We run goods-to-person warehouses, where staff now walk to the shelves. We want a low, self-driving shelf carrier that drives under a shelf, lifts it and brings it to a picking station.

1. Volume: 2,000 carriers a year.
2. Load: shelf and goods of 1,000 kg. The centre of mass is up to 1.2 m above the floor, and our software keeps it within 100 mm of the shelf's middle.
3. Shelves: a flat steel underside 300 mm above the floor, with legs at the corners of a clear 920 mm square. Raise the feet at least 30 mm; a full stroke takes at most 5 s.
4. Turning: the carrier turns on the spot within a 1,250 mm circle while the shelf keeps its heading. It can also turn a full shelf by 90 degrees within 3 s.
5. Travel: 2 m/s empty and 1.5 m/s loaded. It stops within 4 m of detecting a person ahead.
6. Floor: indoor level concrete, friction at least 0.4, steps up to 5 mm, 0 to 40 °C.
7. Guidance: code labels on the floor and under each shelf's middle. The upper view covers an 80 mm circle.
8. Energy: an 8-hour shift, with charging allowed between jobs. Our docks have two sprung contacts 44 mm apart, 160 mm above the floor, in a head 95 x 65 mm, and give 58 V and 30 A.
9. Mass: at most 230 kg.
10. People: emergency stops at both ends, no reach into the mechanism when raised, and covers that bear a foot of 800 N.
11. Service: a wheel drive can be changed with the lift in place.
12. Maker: a mobile-equipment builder with cutting, forming, welding, machining and assembly, and suppliers of castings, forgings, extrusions, mouldings, gears, coatings and electronics.

# The design

**What the shelf and floor demand**

The lifted parts add about 51 kg to the payload, so the lift holds (1,000 + 51) x 9.81 = 10.3 kN. A loaded stop at 0.7 m/s2 needs 1,200 x 0.7 = 840 N at the floor. Both cameras need the centre line clear, so no lift column or turntable shaft can stand there.

I set the height at 275 mm lowered and 335 mm raised. The body is 830 mm wide and 1,090 mm long, with rounded ends.

| Choice | Taken | Alternative and why it loses |
|---|---|---|
| Wheel grip | Rockers that share the load | Sprung drive wheels: 840 N at friction 0.4 needs 2,100 N of preload. The empty carrier weighs 1,960 N and would rise off its castors |
| Lift | Three ball screws round the centre | Scissor: a 400 mm arm standing 60 mm high needs 10.3 / tan 8.6° = 68 kN of push |
| Lift timing | One belt, one motor | Three motors: 1 mm of disagreement over the screws' 202 mm leans a point 1.2 m up by 6 mm |
| Wheel drive | Gearbox inside the wheel | Gearbox inboard: 70 mm more length runs the motor into the front bearing blocks |
| Covers | Moulded | Thermoformed: one sheet cannot carry the screw wells and bosses |

**Keeping the drive wheels pressed down**

Each side has a rocker with a drive wheel in front and a castor behind. A cross beam carries the two front castors. The chassis rests on three pins.

- The rocker pins take 368/543 = 68% of a centred payload. The drive wheels take (390 - 175)/390 = 55% of that, so 37% in all. Grip grows with load.
- A 5 mm step turns a rocker by less than 1 degree and the beam by about 1. Both have 2 degrees.
- Rubber springs 275 mm out under the beam help the rear pins against sideways tilt.

Each drive wheel has a 750 W servo and a 14:1 gearbox: 30 N m rated, 70 peak. Starting a full load at 0.3 m/s2, with 1.5% rolling resistance, takes (360 + 177) x 0.09 / 2 = 24 N m a wheel. Braking takes 38 N m. At 3,000 rpm the 180 mm wheel runs at 2.0 m/s.

**Lifting level with a free centre**

The screws are 25 x 5 and stand on a 135 mm radius. With the load 100 mm off centre, one carries 3.44 + 4.84 = 8.3 kN at rest. A stop at 0.7 m/s2 pushes with 700 N about 1.04 m above the guide bushes, which adds at most 728 / 0.202 = 3.6 kN. That makes 11.9 kN against a rating of 16.9. The opposite one can be pulled upward by 5 kN. Paired angular contact bearings and locked nut sleeves therefore hold both ways.

The screws need 10,300 x 0.005 / (2π x 0.9) = 9.1 N m together. A 400 W servo through a 15:1 worm gearbox gives about 17 kN of lift. At 15 mm/s the 60 mm stroke takes 4 s. The screws can run back, so the motor's brake holds the load through the belt. If the belt tore, nothing would hold the shelf; a brake on each screw isn't in the model yet and must be settled before release.

Three 25 mm posts take side loads. The chassis locates the screws and the lift plate locates the posts. Sleeves float 0.5 mm all round and ball bushes 0.25 mm until they are tightened, so the two sets do not fight.

The floor plate (8 mm) and a lid (5 mm) form a box 40 mm deep under the screws. Per millimetre of width its second moment is about 3,500 mm4/mm, against 183 for a single 13 mm plate of equal weight.

**Turning under a still shelf**

A slewing ring leaves the middle open. A shelf 1 m square has an inertia of 1,000/6 = 167 kg m2, so 1 rad/s2 needs 167 N m. The second 400 W servo gives 210 N m through 25:1 and 174/23 teeth. A quarter turn takes 2 x √1.57 = 2.5 s. The disc has no wiring, so no slip ring is needed.

**Pieces and how they are made**

| Pieces | Material | Process and what it asks |
|---|---|---|
| Chassis plates, rocker arms, beam | S355, 4 to 20 mm | Laser-cut, tabbed and welded; bearing seats and pin holes finished after welding |
| Lift plate | S355, 12 mm | Laser-cut and faced on both sides, as ring, posts and sleeves stand on it |
| Brackets, deck | S235 sheet | Laser-cut, bent, zinc plated |
| Disc | A356 | Sand cast with 24 ribs; top, rim and seats milled |
| Wheel rims; treads | 6061-T6; TPU | Turned; moulded on |
| Posts; pedestals | Hardened shaft; 6061-T6 | Turned |
| Pivot pins; pinion | C45; 42CrMo4 | Turned and ground; hobbed |
| Covers, skirts, aprons, fascias, funnel | ABS | Injection moulded, with draft and 4 mm walls (funnel 2.5 mm) |
| Light diffusers | PC | Injection moulded |
| Disc pads | NBR | Outer die-cut, inner moulded |

Motors, gearboxes, castors, ball screws, bearings, slewing ring, belt, battery, drives, scanner, safety edges, cameras and controllers are bought.

**Power, sensing and cables**

The 51 V, 38.5 Ah pack holds 1.96 kWh. A lockable two-pole switch cuts both the pack and the charging contact. The safety scanner looks forward through a slot, and a 4 m field triggers the stop.

The drives' supply cables run in saddles along one inner web, and most signal cables to the tail along the other. Slack loops reach the wheel motors and the lift plate.

**Assembly and getting back in**

1. Weld and finish the chassis, then pin the rockers.
2. Fit the floor units, screws, belt and front beam.
3. Lower the lift plate, with its posts and turn drive, onto its stops. Run each nut sleeve up until it bears, then lock it.
4. Insert the wheel drives from the sides. Add the slewing ring, guard, electronics, fascias, battery, skirts and top covers with their safety edges on, then the disc, and last its inner pads.

The rocker's 114 mm bore passes the motor and its plugs, so motor and gearbox come out sideways. From above, the inner pads peel off to bare twelve disc screws; eight more free the top covers, whose edges then unplug at the stop buttons.

**Check against the brief**

| Need | Verdict |
|---|---|
| 2,000 a year | Processes chosen for it; cycle times and cost still to be worked out |
| 1,000 kg, 100 mm off centre | Screws met, 11.9 of 16.9 kN in a stop; at 8.3 kN they last (16.9 / 8.3)³ = 8.4 million turns, or 350,000 lifts and set-downs; whole frame to be tested |
| Feet raised 30 mm, within 5 s | Time met, 4 s. Level, 335 - 300 = 35 mm; 0.3 degrees of tilt, at which the carrier sets the shelf down, takes 3.4 mm at a corner 0.65 m out. Sag under an offset load to be measured |
| Between the legs | Met: 830 in 920 mm, and 275 mm high under 300 |
| Turning circle 1,250 mm | Met: about 1,110 mm over the stop buttons; a still shelf's legs leave 920 x √2 = 1,300 mm |
| Quarter turn in 3 s | 2.5 s calculated; ring friction to be tested |
| 2 and 1.5 m/s | Loaded met: 2,230 of 3,000 rpm, 24 of 30 N m. Empty, 2 m/s takes 2,970 rpm; to be tested on a low battery, and geared faster if it falls short |
| Stop in 4 m | Empty 2²/1.4 = 2.9 m, which leaves 0.57 s to react; empty and loaded stops to be tested |
| 5 mm steps | Clearance met, 18 mm. From standstill, square on and fully loaded, the front castors need 3.8 x 0.55 = 2.1 kN of push, and the drives peak at 2 x 70 / 0.09 = 1.6 kN: missed. The carrier therefore backs straight off such a step, at docking speed and with its sounder on, and takes it again with a run-up. Rolling over a step to be tested, also with the load off centre. Starting against one needs larger castors, which stays open |
| 0 to 40 °C | Warming from 20 to 40 °C moves cover screws 0.6 mm; the slots allow 1.25. Electrics to be tested |
| Codes, 80 mm view | The opening shows 103 mm when raised; the camera's own field to be tested |
| 8-hour shift | To be tested: 245 W mean without recharging |
| Dock | Met: contacts 44 mm apart at 160 mm, recess 110 x 80 mm, charging fuse 80 V and 40 A for 58 V and 30 A |
| 230 kg | Design mass 200 kg; adding up the pieces gives about 209. To be weighed |
| Stops at both ends | Met: one 40 mm button on each fascia |
| No reach inside | Met for screws and gears: when raised, the guard hoop still overlaps the cover's lip by 3 mm. The gap under the disc's rim stays open, behind a pressure-sensitive edge that is to be tested |
| 800 N foot | To be tested |
| Wheel drive service | Met: the lift stays in place; disc, top covers and skirt come off first |

**Trade-offs, and what stays open**

- With the worst permitted offset, a 0.7 m/s2 stop needs an estimated friction of 0.46. At friction 0.4 braking falls to about 0.6 m/s2, or 1.5²/1.2 = 1.9 m plus reaction.
- Nothing scans to the rear, so reverse is only for docking and for backing off a step, at 0.05 m/s. Whether the rear bumper stops a full load in time at that speed is to be tested.
- Under the raised disc's rim a gap of 49 mm stays open, and with nothing to sense it a hand in there would be crushed as the disc comes down. Nobody works under a loaded lift. A pressure-sensitive edge, 9 mm wide and 6 mm high, therefore lies on the top covers all round the disc and stops the lift at a touch. The safety controller has no free plug, so each half is wired into the two channels of the stop button at its end. That the edge trips before a hand is hurt, also where its halves meet, and outlasts the 800 N foot, is to be tested. If it fails, a bellows must close the gap.
- The brakes on the screws and the larger castors stay open.
- Cover walls thicken to about 6.5 mm behind the crisp creases and may show sink marks.

design.py (build123d, millimetres) builds the pieces and their assembly, and ends with product, the parts list, where each made piece names the folder of its shop programs. Its other words: bodies: what moves as one, the first standing still; joins: how the copies of a body hold; joints: a tree, each at 0 in the pose drawn; stops: copies that meet at the end of a range; couples: gears, screws, belts and cables; rolls: how it runs on the floor; cables: drawn only; order: each copy with the way it comes from, and how far; show: about six seconds of the product at work; along: threaded on before the wire is fixed; carries: the load of its use; yearly: how many are made in a year; spec: the ratings, loads, sizes and flows of such a product; drives: what moves each axis; tools: tool points with their payload. Part 1 of 4:

FILE: design.py
"""Warehouse shelf carrier for 1,000 kg: two driven wheels on rockers, a three-screw lift and a turntable.

The nose points to -y. The origin lies on the floor, midway between the drive wheels.
"""
import math
from functools import cache

from build123d import *


# ---------------------------------------------------------------- sizes: the outside
LENGTH, WIDTH, HEIGHT = 1090, 830, 275
WALL, SEAM, DRAFT = 4, 1.5, 1  # moulded covers: wall, gap between two of them, degrees
EDGE_DRAFT, GATE_LAND = 0.5, 10
COVE, SHUT_OFF = WALL / 2, 4  # radius of the covers' inside corners; degrees of an edge at which the mould shuts
COVER_PLAY = 1.25  # each way in a cover's screw slots, for shrinkage and warmth
NOSE = LENGTH / 2 - 5  # the bumper strip stands 5 proud
END_R, SIDE_R, CORNER_R = 480, 2500, 12
END_Y = NOSE - END_R  # centre of an end's arc
HEM_Z, BAND_Z = 27, 75  # lower and upper edge of the apron
WELL_R, WELL_Z, SHOULDER_SLOPE = 397, 265, 0.29  # the shoulder falls away from the disc's well
TRAY_R, TRAY_Z, LIP_Z = 300, 241, 222  # the cover's floor under the disc and its hidden lip
DAM_H, DRAIN_D, DRAIN = 5, 8, (385, 45)  # the tray's inner edge is turned up, and it drains beside the wheels
COVER_RIBS, COVER_RIB_STEP, COVER_RIB_T, COVER_RIB_R = 15, 8.5, 2.4, 465  # under the shoulder; from this radius on they reach down to the lip
REST_T, REST_REACH, FASCIA_REST_X, SKIRT_REST_Y = 2.4, 7, 215, (60, 190, 280)  # gussets of fascias and skirts that reach under the lip
BROW_Y, BROW_R, BROW_Z, BROW_SLOPE = 18, 520, 233, 0.55  # the fascia's bevel: a cone about a point behind the middle
WEDGE_TOP_Y, WEDGE_FOOT_Y, APRON_END_Y = 314, 262, 335  # where fascia and apron end on the sides
BUMPER_Z, BUMPER_H, BUMPER_X, BUMPER_GROOVE = 51, 12, 383, 1.5
BUMPER_LEAD_X = -200
LIGHT_Z, LIGHT_H, LIGHT_BAR = 150, 132, 18
LIGHT_TIP_X, LIGHT_BACK_X, LIGHT_WRAP_Y = 242, 367, 323
LIGHT_SINK, LIGHT_PROUD, LIGHT_CROOK = 2, 1, 10  # the last is the radius inside the C
LIGHT_PLAY, GATE_ROOM = 0.3, 0.3  # round a diffuser in its bed; more above and below it, for the stub of its gate
LIGHT_ANGLE, LIGHT_BOARD_R = 41, 459  # the board's plane, from the centre of the end's arc
LIGHT_WINDOW_U, LIGHT_WINDOW_BAR = (-72, 93, 108), 10  # the window behind a diffuser, along the board: its tips, and both edges of its back
LIGHT_PLUG = (91, 0)  # on the back of the board
LIGHT_SCREWS = [(u, v * (LIGHT_H - LIGHT_BAR) / 2) for u in (-50, 50) for v in (-1, 1)] + [(97, v) for v in (-19, 19)]
SLOT_Z, SLOT_H, SLOT_Y = 167, 30, 480  # the scanner looks out of this slot
PORT_Z, PORT_W, PORT_H, PORT_Y = 160, 110, 80, 517  # charging recess in the tail
BUTTON_Z, STOP_ANGLE, STOP_HOLE, BUTTON_HOLE = 155, 42, 22.3, 19.2
FRONT_BUTTONS = [(33.5, BUTTON_Z), (37.2, BUTTON_Z)]  # degrees round the end's arc, height
REAR_BUTTONS = [(36.5, BUTTON_Z - 17), (36.5, BUTTON_Z + 17)]
BREAKER_ANGLE = 33  # the main switch's knob stands beside the rear buttons
LUGS = [(145, 500), (348, 356)]  # x and y of the faces that aprons and fascias are screwed to
TAIL_LUG = (210, 472)  # the rear fascia's screws stand further apart
FASCIA_SCREW_Z, FASCIA_BOSS_X = 85, 68
SCANNER_WALL_Y, CHARGE_WALL_Y = 450, 501  # faces of the end brackets
SKIRT_BOSS_X, SKIRT_BOSS_Y, SKIRT_BOSS_Z = 384, 244, (70, 200)
COVER_SCREWS = [(349, 120), (307, 210)]  # under the disc
COVER_EDGE_R, COVER_EDGE_W, COVER_EDGE_H, COVER_EDGE_GAP = 398, 9, 6, 2  # pressure-sensitive edge round the disc: inner radius, width, height, and half the gap between its halves
COVER_EDGE_LEAD, COVER_EDGE_HOLE = (288, -283.3), 5  # its lead goes down through the shoulder, between two ribs
DISC_R, PAD_R, EYE_R, EYE_Z = 392, 278, 107, 250
OUTER_PADS, INNER_PADS, OUTER_PAD_T, INNER_PAD_T, PAD_GAP = 12, 6, 5, 2, 5
DISC_Z = HEIGHT - OUTER_PAD_T

# ---------------------------------------------------------------- sizes: chassis and suspension
FLOOR_Z, FLOOR_T, FLOOR_INSET = 30, 8, 8
FLOOR_TOP = FLOOR_Z + FLOOR_T
WEB_T, WEB_X, FLANK_X, WEB_TOP = 6, 274, 376, 178  # inner faces of the webs and the flank lugs
WEB_FROM, WEB_TO, FLANK_FROM, OUTRIGGER_W, OUTRIGGER_T = -322, 228, 94, 72, 12
FRONT_WALL_Y, FRONT_WALL_TOP, REAR_WALL_Y, REAR_WALL_TOP = -306, 148, 191, 118  # the faces that look at each other
REAR_WALL_T, ARCH_W, WEB_WINDOW = 8, 94, ((-195, 111), (170, 66))
# Under the lift the chassis is a closed box: floor plate and lid, joined by webs, keels, walls and the three bearing blocks.
LID_Z, LID_T, LID_FROM, LID_LAP, BOX_WALL_T = 65, 5, -172, 2, 4  # the lid covers half of each wall's edge, which leaves a corner for the weld
LID_TOP = LID_Z + LID_T
WELL_X, WELL_Y, WELL_BEND = 140, 48, 32  # inner faces of the wall round each wheel motor
LID_TABS, LID_TAB_H = (-140, -70, 0, 70, 140), 2  # the keels' tabs are plug welded in the lid
KEEL_X, KEEL_TOP, NOSE_RIB_TOP = 54, 80, 68
TAB, TAB_DEEP, TAB_PLAY = 30, 6, 0.2  # tabs that stand each plate in the floor for welding
WEB_TABS, WALL_TABS, KEEL_TABS = (-230, 140), (-225, 225), (-250, 40)
TOOLING_HOLES = [(x, y) for x in (-100, 100) for y in (-290, 290)]  # hold the plate in the welding jig and on the mill
LUG_W, TALL_LUG_TOP, CORNER_LUG_TOP, CORNER_LUG_REACH = 30, 97, 82, 23.5
AXLE_Z, TRACK, WHEEL_D, WHEEL_W, TREAD_T = 90, 710, 180, 50, 8
# The chassis rests on the two rocker pins and the beam's pin. A rocker's pin lies nearer to its drive wheel than to its castor, so the drive wheels
# carry 38% of the weight and no castor more than 360 kg. Two rubber springs bear on the ends of the beam, so the chassis has no free roll.
ARM_X, ARM_T, PIVOT_Y = 305, 15, 175  # middle of a rocker's arm
ROCKER_SWING, BEAM_SWING = 2, 2  # degrees each way: 10 of bump or dip under any one wheel, and the foot of a 5% slope
ARM_FACE_X = ARM_X + ARM_T / 2
PIN_D, PIN_PLAY, BUSH_OD, BUSH_L, BUSH_FLANGE, BOSS_D = 20, 0.04, 23, 21.5, 1.5, 40
PIVOT_GAP = FLANK_X - WEB_X - WEB_T  # between the two plates that carry a pin
BOSS_L = PIVOT_GAP - 2 * BUSH_FLANGE - 1
KEEPER, KEEPER_BITE, KEEPER_PLAY = (50, 20, 4), 4, 0.4  # keeper plate after DIN 15058: it lies in a slot across the pin, on the outer plate alone
KEEPER_SCREWS = [(u, KEEPER_BITE - (PIN_D + KEEPER[1]) / 2) for u in (-16, 16)]  # from the pin's axis
PIN_GRIP, PIN_HEAD, PIN_TAIL = PIVOT_GAP + 2 * WEB_T, 10, 4  # the tail stands out free, whatever the two plates' distance
PIN_L = PIN_HEAD + PIN_GRIP + PIN_TAIL
BEAM_Y, BEAM_PIVOT_Y = -392, FRONT_WALL_Y - WEB_T - PIVOT_GAP / 2
BEAM_T, BEAM_SET_BACK, BEAM_TOP = 20, 2.5, 146  # the plate stands behind the line of its castors, which leaves the boss room for its weld
CASTORS = [(s * x, y) for x, y in ((250, 366), (142, BEAM_Y)) for s in (1, -1)]
CASTOR_H, CASTOR_D, CASTOR_W, CASTOR_TRAIL, CASTOR_PLATE, CASTOR_PLATE_T, CASTOR_BOLTS, CASTOR_ROOM, PAD_T = 105, 80, 72, 24, 84, 8, 30, 76, 12
PAD_W, ARM_END_Y, ARM_TOP = CASTOR_PLATE + 4, 372, 166
ARM_NECK_R, BEAM_NECK_R = 15, 20  # inside corners beside the castors' pads; each pad's weld runs round its ends
BUFFER_D, BUFFER_H, ROCKER_BUFFERS_Y = 30, 15, (-110, 272)
SPRING_D, SPRING_H, SPRING_X, SPRING_SQUEEZE = 50, 30, 275, 0.5  # 400 N/mm each: 30 kN m a radian of roll, against the 12 of a full shelf's weight

# ---------------------------------------------------------------- sizes: drives
WHEEL_RATIO, LIFT_RATIO, TURN_RATIO = 14, 15, 25
WHEEL_SERVO = dict(frame=80, length=150, pilot=70, circle=90, shaft=19, reach=35, key=6)  # 750 W, standard 80 mm flange
SMALL_SERVO = dict(frame=60, length=125, pilot=50, circle=70, shaft=14, reach=30, key=5)  # 400 W, standard 60 mm flange
SERVO_FLANGE = 8
HUB_D, HUB_FLANGE, HUB_FLANGE_T, HUB_CIRCLE = 104, 144, 12, 128
HUB_PILOT, HUB_PILOT_L = 114, 17  # the motor and its plugs pass through this seat, so a drive unit comes out sideways
HUB_FACE, HUB_NOSE, RIM_CIRCLE, RIM_WEB = 49.5, 70, 86, 12  # along the axle from the arm's face
RIM_D = WHEEL_D - 2 * TREAD_T
RIM_FROM = TRACK / 2 - WHEEL_W / 2 - ARM_FACE_X
# right-angle planetary gearbox of the turntable, 60 mm frame: a bevel stage and two planetary stages behind its output face
BOX_W, BOX_FLANGE_T, BOX_H, BOX_AXIS, BOX_NECK, BOX_PILOT, BOX_CIRCLE, BOX_SHOULDER, BOX_SHAFT = 62, 14, 120, 90, 50, 50, 70, 5, 28
# worm gearbox of the lift, size 040: housing between its two side faces, its plan about the output, and the motor's flange
WORM_T, WORM_HUB, WORM_PLAN, WORM_CENTRES, WORM_NECK, WORM_PILOT, WORM_CIRCLE, WORM_SHOULDER, WORM_SHAFT = 71, 78, (50, 71.5), 40, 75, 60, 75, 8, 38
SHAFT_D, WORM_SHAFT_D, BOX_SHAFT_D, KEY_L = 20, 18, 16, 20
KEYS = {20: (6, 3.5, 2.8), 18: (6, 3.5, 2.8), 16: (5, 3, 2.3)}  # DIN 6885 A by shaft: width, depth in the shaft and in the hub

# ---------------------------------------------------------------- sizes: lift and turntable
STROKE, OVERRUN = 60, 1
SEAT_DEEP = 1.5  # the pedestals stand on seats that are milled into the welded floor
SEAT_Z = FLOOR_TOP - SEAT_DEEP
SCREW_R, POST_R, LEGS = 135, 255, (90, 210, 330)  # ball screws and guide posts stand on these three rays
SCREW_D, LEAD, SCREW_FOOT, SCREW_TOP = 25, 5, 34, 240
BEARING_OD, BEARING_W, BEARING_Z = 47, 14, 42  # angular contact 7204, in pairs
BLOCK_D, BLOCK_PILOT, BLOCK_PILOT_L, BLOCK_LIP, BLOCK_BEVEL = 72, 46, 5, 39, 3  # welded into floor and lid, and bored afterwards
CAP_D, CAP_T, CAP_CIRCLE, CAP_GAP = 68, 6, 57, 0.4  # the cap stands off the block, so that it squeezes the outer rings
PULLEY_Z = BEARING_Z + 2 * BEARING_W
BELT_PITCH, BELT_TEETH, BELT_W, PULLEY_TEETH, PULLEY_HUB, PULLEY_L = 5, 205, 25, 36, 9, 39  # HTD 5M
PULLEY_R = PULLEY_TEETH * BELT_PITCH / (2 * math.pi)
BELT_Z = PULLEY_Z + (PULLEY_HUB + PULLEY_L) / 2
SHOULDER_Z = PULLEY_Z + PULLEY_L
DRIVE_RUN = (BELT_TEETH - PULLEY_TEETH) * BELT_PITCH / 2 - SCREW_R * math.sqrt(3)  # from a front screw to the drive pulley
DRIVE_Y = -SCREW_R / 2 - math.sqrt(DRIVE_RUN**2 - 0.75 * SCREW_R**2)
NUT_Z, NUT_D, NUT_L, NUT_FLANGE, NUT_FLANGE_T, NUT_CIRCLE = 134, 40, 51, 62, 10, 51  # ball nut DIN 69051; NUT_Z: its flange's seat
NUT_HOLES = (0, 45, 135, 180, 225, 315)
PLATE_Z, PLATE_T, PLATE_R, PLATE_EYE = 190, 12, 190, 88
PLATE_TOP = PLATE_Z + PLATE_T
# A sleeve turns freely in the lift plate until its lock nut is tightened. With the plate on its three lower stops, each sleeve is run up its screw
# until it bears, and locked: that sets the three ball nuts to one height, however belt and threads stand.
SLEEVE_D, SLEEVE_THREAD, SLEEVE_PITCH, SLEEVE_SPIGOT_L, SLEEVE_NECK, SPANNER_HOLE = 64, 35, 1.5, 23, 27, (6, 6, 34)  # hole for a pin spanner: across, deep, high
POST_D, POST_PILOT, GUIDE_OD, GUIDE_L, GUIDE_FLANGE_T, PEDESTAL_BORE = 25, 16, 40, 59, 8, 38  # self-aligning ball bush, sizes of LMF25
# A screw is located by the floor plate alone, and a post by the lift plate. Sleeves and ball bushes float, and are tightened once the lift has found its line.
FLOAT, ACCESS_D = 1, 10  # on the diameter; holes in the lift plate over the bushes' screws
BOX_SEAT, BOX_SEAT_CORNER = (BOX_W + 8, BOX_W + 8, 4), 11  # pocket under the lift plate for the turn gearbox
DRAW_SCREWS = [(x, 92) for x in (-35, 35)]  # x and z: they pull the lift drive toward the front bulkhead
LIFT_HEADING = -6  # of the lift's motor
GUIDE_Z = PLATE_Z - OVERRUN - GUIDE_FLANGE_T  # top of a pedestal
POST_FOOT_Z = PLATE_Z - OVERRUN - GUIDE_L - STROKE - OVERRUN
POST_WASHER = (10.5, 35, 5)  # bore, outside, thickness; the lower one meets its ball bush, and is the lift's upper hard stop
GUARD_R, GUARD_T, GUARD_Z, GUARD_H = 294, 1.5, 183, 62
MODULE, RING_TEETH, PINION_TEETH, BACKLASH, PINION_ANGLE, TURN_HEADING = 2.5, 174, 23, 0.12, 28, 165
PINION_R = MODULE * (RING_TEETH + PINION_TEETH) / 2
PINION_HUB, PINION_HUB_L, PINION_L, PINION_RECESS = 30, 7, 37, 21
RING_BORE, RING_RACE, RING_H, RING_STEP, RING_BOLTS, RING_INNER_CIRCLE, RING_OUTER_CIRCLE = 326, 376, 27, 5, 12, 344, 404
RING_TOP = PLATE_TOP + RING_STEP + RING_H
DECK_T, DISC_HUB, DISC_PILOT_L, DISC_RIM_Z, RIBS, RIB_T, RIB_Z, DISC_SCREW_Z = 6, (183, 213), 3, 259, 24, 8, 240, 256
RING_RIB_Z = GUARD_Z + GUARD_H + 3  # a round rib over the guard keeps fingers from the teeth
DISC_SINK, STUD_GRIP, STUD_L = 15, 0.5, 5  # the inner pads' studs are pressed into the disc screws' counterbores
SCOOP_D, SCOOP_R, SCOOP_DEEP = 22, 105, 12  # room for a fingertip under each inner pad's edge
EYE_WALL, FUNNEL_CIRCLE, FUNNEL_T, GLASS_D, GLASS_Z = 14, 228, 2.5, 72, 214
HOME_SWITCH, HOME_SWITCH_L, HOME_GAP = (144, 0), 70, 2  # radius and angle on the lift plate; it looks up at a steel flag under the disc
HOME_FLAG_W, HOME_FLAG_T, HOME_FLAG_R = 20, 2, (108, 121)
FIT = 0.04  # comes off each pilot

# ---------------------------------------------------------------- sizes: electrics and brackets
SHEET_T, BEND_R = 3, 3
CLINCH_NUTS = {4: (5.4, 7.9), 5: (6.4, 8.7)}  # shank, body
SADDLE_Z, SADDLE_FOOT, SADDLE_ROOM, SADDLE_WALL, SADDLE_W = 161.5, 5, (16, 35), 1.5, 12  # wire saddles on the inner webs
SADDLE_HOLES = [(y, SADDLE_Z) for y in (-165, -60, 56, 146)]
REAR_SADDLE_HOLES = [(x, 92) for x in (-100, 24)]  # on the rear bulkhead
CAMERA_LANE_X = 48
DECK_Z, DECK_Y, DECK_HALF, DECK_W = 155, -380, 222, 120  # the electronics deck over the castor beam
DECK_SLOT, DECK_SLOT_TOP = BEAM_T + 9, 144  # the beam passes through its legs
SCANNER_BODY, SCANNER_HEAD, SCANNER_H, SCANNER_Z = (80, 80, 46), (60, 70), 95, 100  # a type 3 unit, 80 x 80 x 95; its window widens upward, and it scans 67 above its foot
SCANNER_Y = SCANNER_WALL_Y + SCANNER_BODY[1] / 2
CONTACT_BLOCK, CONTACT_X, CONTACT_D, CONTACT_T, CONTACT_STUD = (90, 60, 16), 22, 30, 5, 34
BATTERY, BATTERY_Y, BATTERY_BOLTS = (340, 162, 180), 382, (110, 91)
CAMERA_Z, CAMERA_BOLTS = 150, 25
FLAG_X, FLAG_Y, SWITCH_Y, SWITCH_Z, SWITCH_WALL_X, SWITCH_L = -114, 105, 116, 104, -138, 42
BOARD_T, CONTROL_BOARD, CONTROL_HOLES, STANDOFF_L = 1.6, (110, 100), (50, 45), 12
BOARD_PLUGS = {  # middle of each socket on the control board
    **{name: (13 * k - 39, 43) for k, name in enumerate(("supply", "charger", "battery", "lift low", "lift high"))}, "drives": (26.5, 43), "home": (40, 43),
    **{name: (13 * k - 39, -43) for k, name in enumerate(("sounder", "light 1", "light 3", "light 2", "light 0"))}, "start": (39, -43),
    "safety": (-49, -18), "release": (-49, 6), "power": (-49, 22), "computer": (49, 0)}
STOP_DEPTH, STOP_TRAVEL = 42, 5
LIGHT_BOARD_U, LIGHT_BOARD_BAR, LIGHT_BOARD_BACK = (-86, 102), 16, 22
UNIT_EAR, UNIT_FOOT = 12, 3  # mounting flange of the bought boxes
SERVO_DRIVE, CONVERTER, CONTACTOR, FUSE_HOLDER = (150, 100, 40), (100, 70, 36), (54, 30, 58), (64, 34, 26)
BREAKER, BREAKER_CLAMP = (19, 64, 44), 8  # one of its two poles, behind the panel; the knob stands on the first
BREAKER_POLES = [(-k * BREAKER[0], v) for k in (0, 1) for v in (-20, 20)]  # shrouded terminals
BUS_BLOCK, SPEAKER, COMPUTER, SAFETY_UNIT = (88, 26, 26), (64, 64, 30), (104, 100, 42), (100, 96, 45)
CHOPPER = (140, 56, 46)
EARTH_STRIPS = [(122, -486), (-122, -486)]

# ---------------------------------------------------------------- sizes: the P-clips on the lid
P_CLIP_D = 5  # diameter of the cable, pipe or hose that it holds
P_CLIP_W = 12  # width of the steel band
P_CLIP_T = 0.8  # thickness of the band
P_CLIP_LINER = 1.5  # thickness of the rubber under the band
P_CLIP_BEND = 1.5  # inner radius of the upper leg's bend
P_CLIP_HOLE = 5.3  # screw hole
P_CLIP_HX = 11.5  # from the bundle's axis to the screw
P_CLIP_END = 17.5  # from the bundle's axis to the legs' end
P_CLIP_RUN = 3.62  # straight rubber on the lower leg
P_CLIP_ARC = 272  # how far the rubber goes round the loop
P_CLIP_WIDE = 14.4  # width over the rubber

# ---------------------------------------------------------------- helpers
UP = (Align.CENTER, Align.CENTER, Align.MIN)
DOWN = (Align.CENTER, Align.CENTER, Align.MAX)
CUT, KEEP = Mode.SUBTRACT, Mode.INTERSECT
TAPER = math.tan(math.radians(DRAFT))


def polar(r, angle):
    return r * math.cos(math.radians(angle)), r * math.sin(math.radians(angle))


def circle_of(d, count, start=0):
    return [polar(d / 2, start + k * 360 / count) for k in range(count)]


def corners(x, y):
    return [(sx * x, sy * y) for sy in (-1, 1) for sx in (-1, 1)]


def turned(points):
    """The solid that an outline of (r, z) sweeps about z."""
    with BuildPart() as part:
        with BuildSketch(Plane.XZ):
            Polygon(*points, align=None)
        revolve(axis=Axis.Z)
    return part.part


def outline(end_r, end_y, side_r):
    """A plan of four arcs: ends about (0, -+end_y), and sides concentric with the body's."""
    side_x = SIDE_R - WIDTH / 2
    apart = math.hypot(side_x, end_y)
    turn = math.atan2(end_y, side_x) + math.acos((side_r**2 + apart**2 - end_r**2) / (2 * side_r * apart))
    x, y = side_r * math.cos(turn) - side_x, side_r * math.sin(turn)
    with BuildSketch() as sketch:
        with BuildLine():
            for s in (-1, 1):
                ThreePointArc((-x, s * y), (0, s * (end_y + end_r)), (x, s * y))
                ThreePointArc((s * x, -y), (s * (side_r - side_x), 0), (s * x, y))
        make_face()
    return sketch.sketch


def plan(inset):
    with BuildSketch() as sketch:
        add(outline(END_R - inset, END_Y, SIDE_R - inset))
        fillet(sketch.vertices(), max(CORNER_R - inset, 4))
    return sketch.sketch


@cache
def hull(inset, z0=-20, z1=300):
    """The body's upright walls, as a solid that lies so far inside the skin."""
    with BuildPart() as part:
        extrude(Pos(0, 0, z0) * plan(inset), z1 - z0, dir=(0, 0, 1))
    return part.part


def drafted_hull(z0, z1):
    """A band of the body whose upper and lower edge fall away across the wall, to leave a mould sideways."""
    with BuildPart() as band:
        add(hull(0, z0 + EDGE_DRAFT, z1 - EDGE_DRAFT))
        for z, way in ((z0, -1), (z1, 1)):
            loft([Pos(0, 0, z - way * EDGE_DRAFT) * plan(0), Pos(0, 0, z) * plan(WALL + 1)], ruled=True)
        with Locations((0, 1 - NOSE, z0)):
            Box(GATE_LAND, 2 * WALL, 1, align=(Align.CENTER, Align.MIN, Align.MIN))
    return band.part


def shoulder_z(r):
    return WELL_Z - SHOULDER_SLOPE * (r - WELL_R)


def end_y(x, inset=0):
    """How far an end of the body lies from the axle, at x."""
    return END_Y + math.sqrt((END_R - inset) ** 2 - x**2)


def on_end(angle, z, r=END_R):
    """A plane on the nose's arc that faces outward."""
    out = Vector(*polar(1, angle - 90), 0)
    return Plane(Vector(0, -END_Y, z) + out * r, x_dir=Vector(*polar(1, angle), 0), z_dir=out)


def facing_aft(x, y, z):
    return Plane((x, y, z), x_dir=(1, 0, 0), z_dir=(0, 1, 0))


def facing_fore(x, y, z):
    return Plane((x, y, z), x_dir=(1, 0, 0), z_dir=(0, -1, 0))


def peg(plane, d, length):
    """A drafted round that is d across on the plane and widens along its normal."""
    return Solid.make_cone(d / 2, d / 2 + length * TAPER, length, plane)


def core_pin(plane, d, length):
    """A drafted round that is d across on the plane and narrows along its normal."""
    return Solid.make_cone(d / 2, d / 2 - length * TAPER / 2, length, plane)


def slot_peg(plane, d, length, taper=DRAFT):
    """Like a peg, but drawn out along x by a cover's play."""
    with BuildPart() as part:
        with BuildSketch(plane):
            SlotOverall(d + 2 * COVER_PLAY, d)
        extrude(amount=length, taper=-taper)
    return part.part


def bent_strip(points, t, radius, width):
    """A strip of sheet, so wide along y, that is bent at the corners of its middle line (x, z)."""
    with BuildPart() as strip:
        with BuildSketch(Plane.XZ):
            with BuildLine():
                FilletPolyline(*points, radius=radius + t / 2)
            trace(line_width=t)
        extrude(amount=width / 2, both=True)
    return strip.part


def rods(points, d, z0, z1):
    """Rounds along z at each (x, y)."""
    return [Solid.make_cylinder(d / 2, z1 - z0, Plane((x, y, z0))) for x, y in points]


def cross_rods(points, d, x0, x1):
    """Rounds along x at each (y, z)."""
    return [Solid.make_cylinder(d / 2, x1 - x0, Plane((x0, y, z), z_dir=(1, 0, 0))) for y, z in points]


def around(centre, points):
    return [(centre[0] + x, centre[1] + y) for x, y in points]


def keyway(d, length):
    """In a hub of that bore, on +x."""
    wide, _, deep = KEYS[d]
    return Solid.make_box(d / 2 + deep, wide, length, Plane((0, -wide / 2, 0)))


def gear_face(teeth, phase=0):
    """Involute teeth of 20 degrees; one stands on the angle phase."""
    pitch, pressure = MODULE * teeth / 2, math.radians(20)
    base, root, tip = pitch * math.cos(pressure), pitch - 1.25 * MODULE, pitch + MODULE

    def half(r):
        roll = math.acos(min(base / r, 1))
        return math.degrees((math.pi * MODULE - 2 * BACKLASH) / (4 * pitch) + math.tan(pressure) - pressure - math.tan(roll) + roll)

    low, edges = max(base, root), []
    flank = [low + (tip - low) * f for f in ((0, 0.15, 0.4, 0.7, 1) if base > root else (0, 0.5, 1))]
    for k in range(teeth):
        mid = phase + k * 360 / teeth
        up, down = [polar(r, mid - half(r)) for r in flank], [polar(r, mid + half(r)) for r in reversed(flank)]
        for side in (up, down):
            edges += [Edge.make_three_point_arc(*side[i:i + 3]) for i in range(0, len(side) - 2, 2)]
        gap = [down[-1], polar(root, mid + half(low)), polar(root, mid + 360 / teeth - half(low)), polar(low, mid + 360 / teeth - half(low))]
        edges += [Edge.make_line(a, b) for a, b in [(up[-1], down[0]), *zip(gap, gap[1:])] if math.dist(a, b) > 1e-6]
    return Face(Wire(edges))


# ---------------------------------------------------------------- covers
@cache
def cover_form(inset):
    """The top cover's outside (inset 0) or the room under it (inset WALL), all round."""
    drop = inset * math.hypot(1, SHOULDER_SLOPE)
    edge = WALL + SEAM + inset
    with BuildPart() as form:
        foot = Pos(0, 0, LIP_Z - inset) * outline(BROW_R - SEAM - inset, -BROW_Y, SIDE_R - edge)
        extrude(foot, 50, dir=(0, 0, 1), taper=DRAFT)
        r, floor = WELL_R + inset, TRAY_Z - inset
        dam = [] if inset else [(TRAY_R + WALL + 0.3, floor), (TRAY_R + WALL, floor + DAM_H)]
        with BuildSketch(Plane.XZ) as section:
            Polygon((0, 200), (560, 200), (560, shoulder_z(560) - drop), (r, shoulder_z(r) - drop), (r - 2, floor), *dam, (0, floor + DAM_H * bool(dam)), align=None)
            fillet(section.vertices().filter_by(lambda v: v.X > 0 and abs(v.Y - floor) < 0.01), COVE + inset)
        revolve(axis=Axis.Z, mode=KEEP)
        if inset:
            fillet(form.faces().filter_by(lambda f: 0.9 < f.normal_at().Z < 0.99).edges(), COVE)  # all round the shoulder's underside
    return form.part


COVER_SEAM = Plane((0, -SEAM / 2, WELL_Z), x_dir=(1, 0, 0), z_dir=(0, *polar(1, 180 - SHUT_OFF)))  # tight at the top, it opens downward


@cache
def top_cover_form():
    """The front half of the top, solid down to its lip, with the opening for the lift."""
    with BuildPart() as form:
        add(cover_form(0))
        split(bisect_by=COVER_SEAM)
        add(peg(Plane.XY.offset(LIP_Z - 1), 2 * TRAY_R, 30), mode=CUT)
    return form.part


def cover_ribs():
    """A fan of ribs from the well's wall to the lip; the middle three stand on the end bracket's shelf."""
    tip, root = COVER_RIB_T / 2 - (WELL_Z - LIP_Z) * TAPER / 2, COVER_RIB_T / 2
    with BuildPart() as rib:
        with BuildSketch(Plane.XZ.offset(WELL_R - 1)):
            Polygon((-tip, LIP_Z), (tip, LIP_Z), (root, WELL_Z), (-root, WELL_Z), align=None)
        extrude(amount=BROW_R - WELL_R)
        split(bisect_by=Plane((0, -COVER_RIB_R, LIP_Z), z_dir=(0, LIP_Z + WALL - 1 - TRAY_Z, COVER_RIB_R - WELL_R)), keep=Keep.TOP, mode=Mode.REPLACE)
    with BuildPart() as ribs:
        with PolarLocations(0, COVER_RIBS, -COVER_RIB_STEP * (COVER_RIBS - 1) / 2, COVER_RIB_STEP * (COVER_RIBS - 1), endpoint=True):
            add(rib.part)
        add(cover_form(WALL / 2), mode=KEEP)
    return ribs.part


@cache
def make_top_cover():
    under = TRAY_Z - WALL
    with BuildPart() as cover:
        add(top_cover_form())
        add(cover_form(WALL), mode=CUT)
        add(cover_ribs())
        add([slot_peg(Plane.XY.offset(under - 1).shift_origin((s * x, -y, under - 1)), 6, WALL + 2, -DRAFT) for x, y in COVER_SCREWS for s in (-1, 1)], mode=CUT)
        add([core_pin(Plane((s * DRAIN[0], -DRAIN[1], under - 1)), DRAIN_D, WALL + 2) for s in (-1, 1)], mode=CUT)
        add(core_pin(Plane((*COVER_EDGE_LEAD, WELL_Z - 12)), COVER_EDGE_HOLE, 16), mode=CUT)
    return cover.part


def rest(plane, length, high):
    """A gusset that the top cover's lip bears on. Its tip lies on the plane, and it grows along the normal into its wall."""
    with BuildPart() as gusset:
        with BuildSketch(plane):
            Rectangle(REST_T - length * TAPER, high, align=(Align.CENTER, Align.MAX))
        extrude(amount=length, taper=-DRAFT / 2)
    return gusset.part


def wedge_y(z):
    """The slanted seam between a fascia and a skirt."""
    return WEDGE_FOOT_Y + (WEDGE_TOP_Y - WEDGE_FOOT_Y) * (z - BAND_Z) / (BROW_Z - BAND_Z)


@cache
def make_side_skirt():
    """The skirt on the +x side."""
    with BuildPart() as skirt:
        with BuildSketch(Plane.YZ.offset(370)):
            half = [(APRON_END_Y - SEAM, HEM_Z), (APRON_END_Y - SEAM, BAND_Z - SEAM), (WEDGE_FOOT_Y - SEAM, BAND_Z - SEAM), (wedge_y(270) - SEAM, 270)]
            Polygon(*half, *[(-y, z) for y, z in reversed(half)], align=None)
        extrude(amount=50)
        add(hull(0), mode=KEEP)
        add(turned([(0, 0), (560, 0), (560, shoulder_z(560)), (0, shoulder_z(0))]), mode=KEEP)
        add(hull(WALL), mode=CUT)
        seats = [Plane((SKIRT_BOSS_X, s * SKIRT_BOSS_Y, z), z_dir=(1, 0, 0)) for s in (-1, 1) for z in SKIRT_BOSS_Z]
        add([peg(seat, 9, 16) for seat in seats])
        add([core_pin(seat, 3.4, 14) for seat in seats], mode=CUT)
        for y in SKIRT_REST_Y:
            tip = math.sqrt((SIDE_R - WALL - REST_REACH) ** 2 - y**2) - SIDE_R + WIDTH / 2
            add([rest(Plane((tip, s * y, LIP_Z - REST_REACH * TAPER), x_dir=(0, 1, 0), z_dir=(1, 0, 0)), REST_REACH + 1, 12) for s in (-1, 1)])
    return skirt.part


def screw_well(x, y, z):
    """A boss that reaches back from an end's wall to its lug, the well in it for an M5 screw's head, and the screw's slot."""
    seat, floor = facing_fore(x, -y, z), facing_fore(x, -y - WALL, z)
    return slot_peg(seat, 16, 45) & hull(WALL / 2), slot_peg(floor, 10, 45), slot_peg(facing_fore(x, -y + 1, z), 5.5, WALL + 2)


def bumper_band(grow):
    with BuildPart() as band:
        with BuildSketch(Plane.XZ.offset(APRON_END_Y)):
            with Locations((0, BUMPER_Z)):
                RectangleRounded(2 * (BUMPER_X + grow), BUMPER_H + 2 * grow, 3)
        extrude(amount=220)
    return band.part


APRON_WELLS = [(s * x, y, BUMPER_Z) for x, y in LUGS for s in (-1, 1)]
FASCIA_WELLS = [[(s * x, y, FASCIA_SCREW_Z) for s in (-1, 1)] for x, y in (LUGS[0], TAIL_LUG)]  # front, rear


def apron_hollows():
    """What the cavity's steel forms: the bumper's groove, and the screw wells that the bumper hides."""
    return [bumper_band(0.3) - hull(BUMPER_GROOVE), *(hollow for at in APRON_WELLS for hollow in screw_well(*at)[1:])]


def bumper_lead_hole():
    return core_pin(facing_fore(BUMPER_LEAD_X, -end_y(BUMPER_LEAD_X, 10), BUMPER_Z), 7, 20)


@cache
def make_apron():
    with BuildPart() as apron:
        add(drafted_hull(HEM_Z, BAND_Z - SEAM))
        add(hull(WALL), mode=CUT)
        split(bisect_by=facing_fore(0, -APRON_END_Y, 0))
        add([screw_well(*at)[0] for at in APRON_WELLS])
        add(apron_hollows(), mode=CUT)
        add(bumper_lead_hole(), mode=CUT)
    return apron.part


LIGHT_PLANE = on_end(LIGHT_ANGLE, LIGHT_Z, LIGHT_BOARD_R)


def light_c(shrink, taller=0):
    """The C of the right-hand front light as a prism along y, so much smaller all round, and so much taller at top and bottom."""
    tall, gap = LIGHT_H - 2 * shrink + 2 * taller, LIGHT_H - 2 * LIGHT_BAR + 2 * shrink
    with BuildPart() as prism:
        with BuildSketch(Plane.XZ.offset(LIGHT_WRAP_Y)) as face:
            with Locations((LIGHT_TIP_X + shrink, LIGHT_Z)):
                Rectangle(180, tall, align=(Align.MIN, Align.CENTER))
            with Locations((LIGHT_BACK_X + shrink, LIGHT_Z)):
                Rectangle(180, gap, align=(Align.MAX, Align.CENTER), mode=CUT)
            fillet(face.vertices().group_by(Axis.X)[1], LIGHT_CROOK + shrink)
            fillet(face.vertices().group_by(Axis.X)[0], 4)
        extrude(amount=170)
        with BuildSketch(Plane.YZ.offset(200)):
            with Locations((-LIGHT_WRAP_Y - shrink, LIGHT_Z)):
                RectangleRounded(300, tall + 1, 9, align=(Align.MAX, Align.CENTER))
        extrude(amount=250, mode=KEEP)
    return prism.part


def light_window():
    """The light shines through here. It widens outward, and leaves a ledge that the diffuser is bonded to."""
    (tip, inner, outer), bars = LIGHT_WINDOW_U, LIGHT_H - LIGHT_BAR
    with BuildPart() as window:
        with BuildSketch(LIGHT_PLANE) as face:
            with Locations((tip, 0)):
                Rectangle(outer - tip, bars + LIGHT_WINDOW_BAR, align=(Align.MIN, Align.CENTER))
                Rectangle(inner - tip, bars - LIGHT_WINDOW_BAR, align=(Align.MIN, Align.CENTER), mode=CUT)
            for row, radius in ((2, 3), (1, 16), (0, 3)):
                fillet(face.vertices().group_by(Axis.X)[row], radius)
        extrude(amount=32, dir=(0, -1, 0), taper=-SHUT_OFF)
    return window.part


def brow(inset):
    z = BROW_Z - inset * math.hypot(1, BROW_SLOPE)
    return Pos(0, BROW_Y) * turned([(0, 0), (600, 0), (600, z - BROW_SLOPE * (600 - BROW_R)), (400, z + BROW_SLOPE * (BROW_R - 400)), (0, z + BROW_SLOPE * (BROW_R - 400))])


def recess(rear, grow):
    """The scanner's slot or the charging recess, so much larger all round."""
    y, z, w, h, r = (PORT_Y, PORT_Z, PORT_W, PORT_H, 6) if rear else (SLOT_Y, SLOT_Z, 600, SLOT_H, 3)
    with BuildPart() as pocket:
        with BuildSketch(Plane.XZ.offset(y - grow)):
            with Locations((0, z)):
                RectangleRounded(w + 2 * grow, h + 2 * grow, r + grow)
        extrude(amount=70, taper=-DRAFT)
        fillet(pocket.faces().sort_by(Axis.Y)[-1].edges(), COVE + grow)
    return pocket.part


def scanner_notch():
    """Through the slot's floor and roof, for the scanner's head; it widens toward the back."""
    foot, (x, y) = SLOT_Z - SLOT_H / 2 - 2 * WALL, polar(SCANNER_HEAD[1] / 2 + 2, -SHUT_OFF)
    back = Vector(x, y) + Vector(*polar(28, 90 - SHUT_OFF))
    with BuildPart() as notch:
        with BuildSketch(Plane((0, -SCANNER_Y, foot))):
            with BuildLine():
                Polyline((x, y), back, (-back.X, back.Y), (-x, y))
                ThreePointArc((-x, y), (0, -math.hypot(x, y)), (x, y))
            make_face()
        extrude(amount=SCANNER_Z + SCANNER_H + 2 - foot, dir=(0, 0, 1))
    return notch.part


def both_sides(shape):
    return [shape, mirror(shape, Plane.YZ, mode=Mode.PRIVATE)]


def fascia_hollows(rear):
    """What the cavity's steel forms: the recess, the beds of the two lights and the screw wells."""
    return [recess(rear, 0), *both_sides(light_c(-LIGHT_PLAY, GATE_ROOM) - hull(LIGHT_SINK)), *(hollow for at in FASCIA_WELLS[rear] for hollow in screw_well(*at)[1:])]


def fascia_holes(rear):
    """Plane and diameter of each switch's hole, drilled after moulding."""
    switches = [*REAR_BUTTONS, (BREAKER_ANGLE, BUTTON_Z)] if rear else FRONT_BUTTONS
    return [(on_end(STOP_ANGLE, BUTTON_Z), STOP_HOLE), *((on_end(*at), BUTTON_HOLE) for at in switches)]


def cover_place():
    """Behind a fascia's brow the top cover begins."""
    return hull(WALL) & Pos(0, BROW_Y, 200) * Solid.make_cylinder(BROW_R, 100)


def fascia_room(rear):
    """What lies behind a fascia, coved under the brow and round the recess's wall."""
    with BuildPart() as room:
        add(hull(WALL))
        add(brow(WALL), mode=KEEP)
        fillet(room.faces().filter_by(GeomType.CONE).edges(), COVE)
        add(recess(rear, WALL), mode=CUT)
        fillet(room.edges(Select.NEW), COVE)
    return room.part


def fascia_moulding(rear):
    with BuildPart() as fascia:
        with BuildSketch(Plane.YZ):
            Polygon((-560, BAND_Z), (-WEDGE_FOOT_Y, BAND_Z), (-wedge_y(260), 260), (-560, 260), align=None)
        extrude(amount=420, both=True)
        add(drafted_hull(BAND_Z, 300), mode=KEEP)
        add(brow(0), mode=KEEP)
        add(cover_place(), mode=CUT)
        add(fascia_room(rear), mode=CUT)
        tip = math.sqrt((BROW_R - REST_REACH) ** 2 - FASCIA_REST_X**2) - BROW_Y
        for s in (-1, 1):
            add(rest(facing_fore(s * FASCIA_REST_X, -tip, LIP_Z - REST_REACH * TAPER), 45, 24) & hull(WALL / 2) & brow(WALL / 2))
        add([screw_well(*at)[0] for at in FASCIA_WELLS[rear]])
        seats = [facing_fore(s * FASCIA_BOSS_X, -(CHARGE_WALL_Y if rear else SCANNER_WALL_Y), SLOT_Z) for s in (-1, 1)]
        tall = end_y(FASCIA_BOSS_X, WALL) - CHARGE_WALL_Y if rear else SLOT_Y - WALL - SCANNER_WALL_Y
        add([peg(seat, 9, tall + 1.5) for seat in seats])
        add([core_pin(seat, 3.4, tall - 1) for seat in seats], mode=CUT)
        add(fascia_hollows(rear), mode=CUT)
        add(both_sides(light_window()), mode=CUT)
        if rear:  # window for the contact block
            with BuildSketch(Plane.XZ.offset(PORT_Y + 1)):
                with Locations((0, PORT_Z)):
                    RectangleRounded(CONTACT_BLOCK[0] + 2, CONTACT_BLOCK[1] + 2, 5)
            extrude(amount=-WALL - 2, taper=-DRAFT, mode=CUT)
        else:
            add(scanner_notch(), mode=CUT)
    return fascia.part


def fascia_piece(rear):
    with BuildPart() as fascia:
        add(fascia_moulding(rear))
        for plane, d in fascia_holes(rear):
            with Locations(plane):
                Cylinder(d / 2, 4 * WALL, mode=CUT)
    return fascia.part


def make_front_fascia():
    return fascia_piece(rear=False)


def make_rear_fascia():
    return fascia_piece(rear=True)


@cache
def make_light_diffuser():
    """Its origin lies on the light board, and z points out of the robot."""
    with BuildPart() as diffuser:
        add(LIGHT_PLANE.to_local_coords((light_c(0) & hull(-LIGHT_PROUD)) - hull(LIGHT_SINK)))
        for u, v in LIGHT_SCREWS:
            tall = math.sqrt((END_R - LIGHT_SINK) ** 2 - u**2) - LIGHT_BOARD_R
            add(peg(Plane((u, v, 0)), 6, tall + 1.2))
            add(core_pin(Plane((u, v, 0)), 2.4, tall - 0.5), mode=CUT)
    return diffuser.part


# ---------------------------------------------------------------- where things stand
ENDS = [Location(), Rot(0, 0, 180)]  # front and rear, or right and left
FLIP = Rot(180, 0, 0)
ALONG_X, ALONG_Y = Plane.YZ.location, Plane.XZ.location  # a flat piece stood up: its thickness goes to +x, or to -y
SCREWS, POSTS = [polar(SCREW_R, a) for a in LEGS], [polar(POST_R, a) for a in LEGS]
SLEEVE_AT = [Rot(0, 0, a) * Pos(SCREW_R, 0, NUT_Z) for a in LEGS]
POST_AT = [Rot(0, 0, a) * Pos(POST_R, 0, 0) for a in LEGS]
PINION_XY = polar(PINION_R, PINION_ANGLE)
CAP_SCREWS, FOUR_ON_NUT = circle_of(CAP_CIRCLE, 4, 45), circle_of(NUT_CIRCLE, 4, 45)
RING_DOWELS = circle_of(RING_INNER_CIRCLE, 2)
TURN_BOX_SCREWS = around(PINION_XY, circle_of(BOX_CIRCLE, 4, TURN_HEADING + 45))
FLAG_SCREWS = [(FLAG_X + 14, FLAG_Y + y) for y in (-10, 10)]

FLOOR_UNITS = {  # size and places of the boxes that are screwed to the floor plate
    "Servo drive": (SERVO_DRIVE, [Pos(x, -235, FLOOR_TOP) for x in (165, -165)]),
    "Brake chopper": (CHOPPER, [Pos(314, -235, FLOOR_TOP) * Rot(0, 0, 90)]),
    "Contactor": (CONTACTOR, [Pos(x, 250, FLOOR_TOP) for x in (77, -188)]),
    "Fuse holder": (FUSE_HOLDER, [Pos(166, 250, FLOOR_TOP)]),
    "Charge fuse holder": (FUSE_HOLDER, [Pos(-80, 250, FLOOR_TOP)]),
    "Bus block": (BUS_BLOCK, [Pos(215, 216, FLOOR_TOP)]),
    "Speaker": (SPEAKER, [Pos(-325, -182, FLOOR_TOP) * Rot(0, 0, 90)]),
}
LID_UNITS = {
    "Converter": (CONVERTER, [Pos(-214, 122, LID_TOP) * Rot(0, 0, 90)]),
    "Logic fuse holder": (FUSE_HOLDER, [Pos(-125, 164, LID_TOP) * ENDS[1]]),
    "Diode module": (FUSE_HOLDER, [Pos(-124, 67, LID_TOP)]),
}
DECK_UNITS = {"Computer": (COMPUTER, [Pos(143, DECK_Y, DECK_Z)]), "Safety controller": (SAFETY_UNIT, [Pos(-143, DECK_Y, DECK_Z)])}


def feet(size):
    """The screw holes in a bought box's flange."""
    x = size[0] / 2 + UNIT_EAR / 2
    return corners(x, size[1] / 2 - 8) if size[1] > 60 else [(-x, 0), (x, 0)]


def spots(places, points):
    """Where the points (x, y) of a piece lie in the plan, for each of its places."""
    return [tuple((at * Pos(x, y)).position)[:2] for at in places for x, y in points]


def unit_feet(units):
    return [xy for size, places in units.values() for xy in spots(places, feet(size))]


H = SHEET_T / 2
COVER_BRACKET = dict(points=[(H, -88), (H, -H), (48, -H)], t=SHEET_T, radius=BEND_R, width=32)
SKIRT_BRACKET = dict(points=[(H, 174), (H, H), (36, H)], t=SHEET_T, radius=BEND_R, width=32)
SHELF = LIP_Z - FLOOR_TOP  # the end brackets' top flanges carry the top covers
SCANNER_BRACKET = dict(points=[(46, SHELF - H), (-H, SHELF - H), (-H, H), (32, H)], t=SHEET_T, radius=BEND_R, width=164)
CHARGE_BRACKET = dict(points=[(34, SHELF - H), (H, SHELF - H), (H, H), (34, H)], t=SHEET_T, radius=BEND_R, width=164)
SWITCH_BRACKET = dict(points=[(H, SWITCH_Z + STROKE + 16 - LID_TOP), (H, H), (32, H)], t=SHEET_T, radius=BEND_R, width=36)
SWITCH_FLAG = dict(points=[(1, SWITCH_Z - 8 - PLATE_Z), (1, -1), (23, -1)], t=2, radius=2, width=38)
DRIVE_BRACKET_T, DRIVE_LEG_X, DRIVE_BRACKET_H = 6, 46, SHOULDER_Z + WORM_SHOULDER - FLOOR_TOP
DRIVE_BRACKET = dict(points=[(-42, DRIVE_BRACKET_H - 3), (DRIVE_LEG_X, DRIVE_BRACKET_H - 3), (DRIVE_LEG_X, 3), (86, 3)], t=DRIVE_BRACKET_T, radius=6, width=88)
WELL_WALL = dict(points=[(x, s * (WELL_Y + BOX_WALL_T / 2)) for s, xs in ((-1, (WEB_X, WELL_X - BOX_WALL_T / 2)), (1, (WELL_X - BOX_WALL_T / 2, WEB_X))) for x in xs],
                 t=BOX_WALL_T, radius=WELL_BEND, width=LID_Z - FLOOR_TOP)


def hat(half, height, foot):
    """Middle line of a bridge on two feet."""
    side = [(half + foot, H), (half - H, H), (half - H, height - H)]
    return [(-x, z) for x, z in side] + side[::-1]


CAMERA_BRIDGE = dict(points=hat(60, CAMERA_Z - LID_TOP, 26), t=SHEET_T, radius=BEND_R, width=70)

DECK = dict(points=hat(DECK_HALF, DECK_Z - FLOOR_TOP, 26), t=SHEET_T, radius=BEND_R, width=DECK_W)

COVER_BRACKET_HOLES, COVER_BRACKET_SCREW = [(y, -78) for y in (-8, 8)], 36
SKIRT_FEET, END_FEET, SWITCH_FEET = [(25, y) for y in (-8, 8)], [(21, y) for y in (-62, 62)], [(22, y) for y in (-9, 9)]
DRIVE_FEET, BRIDGE_FEET, DECK_FEET = [(74, y) for y in (-22, 22)], corners(76, 22), corners(DECK_HALF + 15, 40)
WORM_SCREWS = circle_of(WORM_CIRCLE, 4, 45 + LIFT_HEADING)
SCANNER_TAPS = around((0, 23), corners(28, 14))  # in its back: across, and above its foot
SCANNER_SCREWS = around((0, SCANNER_Z - FLOOR_TOP), SCANNER_TAPS)
BLOCK_BOLTS, BLOCK_SINK = [(0, -14), (0, 14)], (8.5, 3)  # their heads show in the charging recess
FORWARD = Rot(0, 0, -90)
COVER_BRACKET_AT = [end * at for end in ENDS for s in (-1, 1) for at in (
    Pos(COVER_SCREWS[0][0] + COVER_BRACKET_SCREW, s * COVER_SCREWS[0][1], TRAY_Z - WALL) * Rot(0, 0, 180),
    Pos(COVER_SCREWS[1][0] - COVER_BRACKET_SCREW, s * COVER_SCREWS[1][1], TRAY_Z - WALL))]
SKIRT_BRACKET_AT = [end * Pos(SKIRT_BOSS_X, s * SKIRT_BOSS_Y, FLOOR_TOP) * Rot(0, 0, 180) for end in ENDS for s in (-1, 1)]
SCANNER_BRACKET_AT, CHARGE_BRACKET_AT = Pos(0, -SCANNER_WALL_Y, FLOOR_TOP) * FORWARD, Pos(0, CHARGE_WALL_Y, FLOOR_TOP) * FORWARD
SWITCH_BRACKET_AT, DRIVE_BRACKET_AT = Pos(SWITCH_WALL_X, SWITCH_Y, LID_TOP), Pos(0, DRIVE_Y, FLOOR_TOP) * FORWARD
BRIDGE_AT, DECK_AT = Pos(0, 0, LID_TOP) * FORWARD, Pos(0, DECK_Y, FLOOR_TOP)
BUFFERS, SPRINGS = [(s * ARM_X, y) for s in (1, -1) for y in ROCKER_BUFFERS_Y], [(s * SPRING_X, BEAM_Y) for s in (1, -1)]
P_CLIP_AT = [Pos(s * CAMERA_LANE_X, y, LID_TOP) * Rot(0, 0, 90 + 90 * s) for s in (1, -1) for y in (-105, -155)]
BATTERY_FEET = around((0, BATTERY_Y), corners(*BATTERY_BOLTS))
PEDESTAL_SCREWS = spots(POST_AT, FOUR_ON_NUT)
CAP_SCREW_HOLES = [xy for screw in SCREWS for xy in around(screw, CAP_SCREWS)]
FLOOR_HOLES = {5.5: CAP_SCREW_HOLES, 6.6: PEDESTAL_SCREWS}
FLOOR_TAPS = {
    4: unit_feet(FLOOR_UNITS) + EARTH_STRIPS,
    6: spots(SKIRT_BRACKET_AT, SKIRT_FEET) + spots([SCANNER_BRACKET_AT, CHARGE_BRACKET_AT], END_FEET) + spots([DECK_AT], DECK_FEET),
    8: BUFFERS + BATTERY_FEET + spots([DRIVE_BRACKET_AT], DRIVE_FEET),
    10: SPRINGS,
}
LID_TAPS = {4: unit_feet(LID_UNITS) + spots([BRIDGE_AT], BRIDGE_FEET) + spots([SWITCH_BRACKET_AT], SWITCH_FEET), 5: spots(P_CLIP_AT, [(P_CLIP_HX, 0)])}


# ---------------------------------------------------------------- chassis: laser-cut plates, MIG welded in a jig
def tab_slots():
    """Centre and size of each slot in the floor plate."""
    along_y = [(WEB_X + WEB_T / 2, WEB_T, WEB_TABS), (KEEL_X + FLOOR_T / 2, FLOOR_T, KEEL_TABS)]
    along_x = [(FRONT_WALL_Y - WEB_T / 2, WEB_T, WALL_TABS), (REAR_WALL_Y + REAR_WALL_T / 2, REAR_WALL_T, WALL_TABS), (BEAM_PIVOT_Y - (PIVOT_GAP + WEB_T) / 2, WEB_T, (0,))]
    return [((s * x, y), (t + TAB_PLAY, TAB + TAB_PLAY)) for x, t, ys in along_y for y in ys for s in (-1, 1)] + [((x, y), (TAB + TAB_PLAY, t + TAB_PLAY)) for y, t, xs in along_x for x in xs]


def make_floor_plate():
    with BuildPart() as floor:
        with BuildSketch():
            add(plan(FLOOR_INSET))
            with Locations((WIDTH / 2, 0), (-WIDTH / 2, 0)):
                RectangleRounded(WIDTH - 2 * (WEB_X + 2 * WEB_T), WHEEL_D - 4, 10, mode=CUT)  # wheel wells, open so that a wheel comes off sideways
            with Locations(*CASTORS):
                Circle(CASTOR_ROOM, mode=CUT)
            for x, y in CASTORS[:2]:  # the rear castors' rooms are open to the edge
                with Locations(Pos(x, y) * Rot(0, 0, math.degrees(math.atan2(y - END_Y, x)))):
                    Rectangle(2 * CASTOR_ROOM, CASTOR_ROOM + 10, align=(Align.MIN, Align.CENTER), mode=CUT)
            with Locations((0, BATTERY_Y)):
                RectangleRounded(260, 120, 20, mode=CUT)
            Circle(36, mode=CUT)  # the floor camera looks through here
            with Locations(*spots(FLOOR_UNITS["Speaker"][1], [(0, 0)])):
                Circle(23, mode=CUT)
            with Locations(*POSTS):
                Circle(10, mode=CUT)
            with Locations(*SCREWS):
                Circle((BLOCK_PILOT + TAB_PLAY) / 2, mode=CUT)
            with Locations(*TOOLING_HOLES):
                Circle(4.5, mode=CUT)
            for centre, size in tab_slots():
                with Locations(centre):
                    Rectangle(*size, mode=CUT)
        extrude(amount=FLOOR_T)
        add(rods(POSTS, SLEEVE_D, FLOOR_T - SEAT_DEEP, FLOOR_T), mode=CUT)
        add([rod for table in (FLOOR_HOLES, FLOOR_TAPS) for d, points in table.items() for rod in rods(points, d, 0, FLOOR_T)], mode=CUT)
    return floor.part


def upright(start, end, top, tabs, corner=8):
    """The face of a plate that stands on the floor plate; y is the height above the ground."""
    with BuildSketch() as face:
        with Locations((start, FLOOR_TOP)):
            Rectangle(end - start, top - FLOOR_TOP, align=(Align.MIN, Align.MIN))
        if corner:
            fillet(face.vertices().group_by(Axis.Y)[-1], corner)
        if tabs:
            with Locations(*[(u, FLOOR_TOP) for u in tabs]):
                Rectangle(TAB, TAB_DEEP, align=(Align.CENTER, Align.MAX))
    return face.sketch


def bracket_taps(y):
    return [(s * y + u, TRAY_Z - WALL + z) for s in (-1, 1) for u, z in COVER_BRACKET_HOLES]


FLANK_TAPS, BEAM_LUG_TAPS = bracket_taps(COVER_SCREWS[0][1])[2:] + around((PIVOT_Y, AXLE_Z), KEEPER_SCREWS), around((0, AXLE_Z), KEEPER_SCREWS)


def make_inner_web():
    with BuildPart() as web:
        with BuildSketch():
            add(upright(WEB_FROM, WEB_TO, WEB_TOP, WEB_TABS))
            with Locations((0, FLOOR_TOP)):
                RectangleRounded(ARCH_W, 216, 12, mode=CUT)  # the wheel motor swings in this arch
            with Locations(WEB_WINDOW[0]):
                SlotOverall(*WEB_WINDOW[1], mode=CUT)
            with Locations((-85, 122), (85, 122)):
                Circle(11, mode=CUT)  # for hoisting hooks
        extrude(amount=WEB_T)
        add(rods([(PIVOT_Y, AXLE_Z)], PIN_D, 0, WEB_T) + rods(bracket_taps(COVER_SCREWS[1][1]), 5, 0, WEB_T) + rods(SADDLE_HOLES, 4.5, 0, WEB_T), mode=CUT)
    return web.part


def make_flank_lug():
    """Behind a wheel it carries the rocker's pin; before it, the same hole is a lashing eye."""
    with BuildPart() as lug:
        with BuildSketch() as face:
            end = PIVOT_Y + OUTRIGGER_W / 2
            Polygon((FLANK_FROM, FLOOR_TOP), (end, FLOOR_TOP), (end, AXLE_Z + 18), (2 * COVER_SCREWS[0][1] - FLANK_FROM, WEB_TOP), (FLANK_FROM, WEB_TOP), align=None)
            fillet(face.vertices().filter_by(lambda v: v.Y > AXLE_Z), 8)
        extrude(amount=WEB_T)
        add(rods([(PIVOT_Y, AXLE_Z)], PIN_D, 0, WEB_T) + rods(FLANK_TAPS, 5, 0, WEB_T), mode=CUT)
    return lug.part


def make_outrigger():
    """Doubles the floor plate between the inner web and the lug of a rocker's pin, beside the lift's box."""
    with BuildPart() as outrigger:
        with BuildSketch():
            RectangleRounded(PIVOT_GAP, OUTRIGGER_W, 3)
        extrude(amount=OUTRIGGER_T)
    return outrigger.part


def make_front_bulkhead():
    with BuildPart() as wall:
        with BuildSketch():
            add(upright(-WEB_X, WEB_X, FRONT_WALL_TOP, WALL_TABS, corner=0))
            with Locations((-165, 95), (165, 95)):
                SlotOverall(150, 54, mode=CUT)
            with Locations(*DRAW_SCREWS):
                Circle(3.5, mode=CUT)
        extrude(amount=WEB_T)
        add(rods([(0, AXLE_Z)], PIN_D, 0, WEB_T), mode=CUT)
    return wall.part


def make_rear_bulkhead():
    """The cross beam between the two rocker pins, and the back of the lift's box."""
    with BuildPart() as wall:
        extrude(upright(-WEB_X, WEB_X, REAR_WALL_TOP, WALL_TABS, corner=0), REAR_WALL_T)
        add(rods(REAR_SADDLE_HOLES, 4.5, 0, REAR_WALL_T), mode=CUT)
    return wall.part


def make_keel_rib():
    """It runs under the lid, and rises in front of it."""
    with BuildPart() as rib:
        with BuildSketch():
            add(upright(FRONT_WALL_Y, REAR_WALL_Y, LID_Z, KEEL_TABS, corner=0))
            Polygon((FRONT_WALL_Y, LID_Z), (LID_FROM, LID_Z), (LID_FROM, LID_TOP), (LID_FROM - 50, KEEL_TOP), (FRONT_WALL_Y, KEEL_TOP), align=None)
            with Locations(*[(y, LID_Z) for y in LID_TABS]):
                Rectangle(TAB, LID_TAB_H, align=(Align.CENTER, Align.MIN))
        extrude(amount=FLOOR_T)
    return rib.part


def box_wall(length):
    with BuildPart() as wall:
        extrude(upright(0, length, LID_Z, (), corner=0), BOX_WALL_T)
    return wall.part


def make_middle_wall():
    """Closes the front of the lift's box between the keels."""
    return box_wall(2 * KEEL_X)


def make_side_wall():
    """Closes it between a keel and a web."""
    return box_wall(WEB_X - KEEL_X - FLOOR_T)


def make_well_wall():
    """Closes it round a wheel motor."""
    return bent_strip(**WELL_WALL)


def make_box_lid():
    with BuildPart() as lid:
        with BuildSketch():
            with Locations((0, LID_FROM)):
                Rectangle(2 * WEB_X, REAR_WALL_Y - LID_FROM, align=(Align.CENTER, Align.MIN))
            with Locations((WEB_X, 0), (-WEB_X, 0)):
                RectangleRounded(2 * (WEB_X - WELL_X + LID_LAP), 2 * (WELL_Y + LID_LAP), WELL_BEND + LID_LAP, mode=CUT)
            with Locations(*SCREWS):
                Circle((BLOCK_D + TAB_PLAY) / 2, mode=CUT)
            with Locations(*POSTS[1:]):
                Circle(SLEEVE_D / 2 + 2, mode=CUT)
            Circle(24, mode=CUT)  # the floor camera looks through here
            with Locations(*[(s * (KEEL_X + FLOOR_T / 2), y) for s in (-1, 1) for y in LID_TABS]):
                Rectangle(FLOOR_T + TAB_PLAY, TAB + TAB_PLAY, mode=CUT)
        extrude(amount=LID_T)
        add([rod for d, points in LID_TAPS.items() for rod in rods(points, d, 0, LID_T)], mode=CUT)
    return lid.part
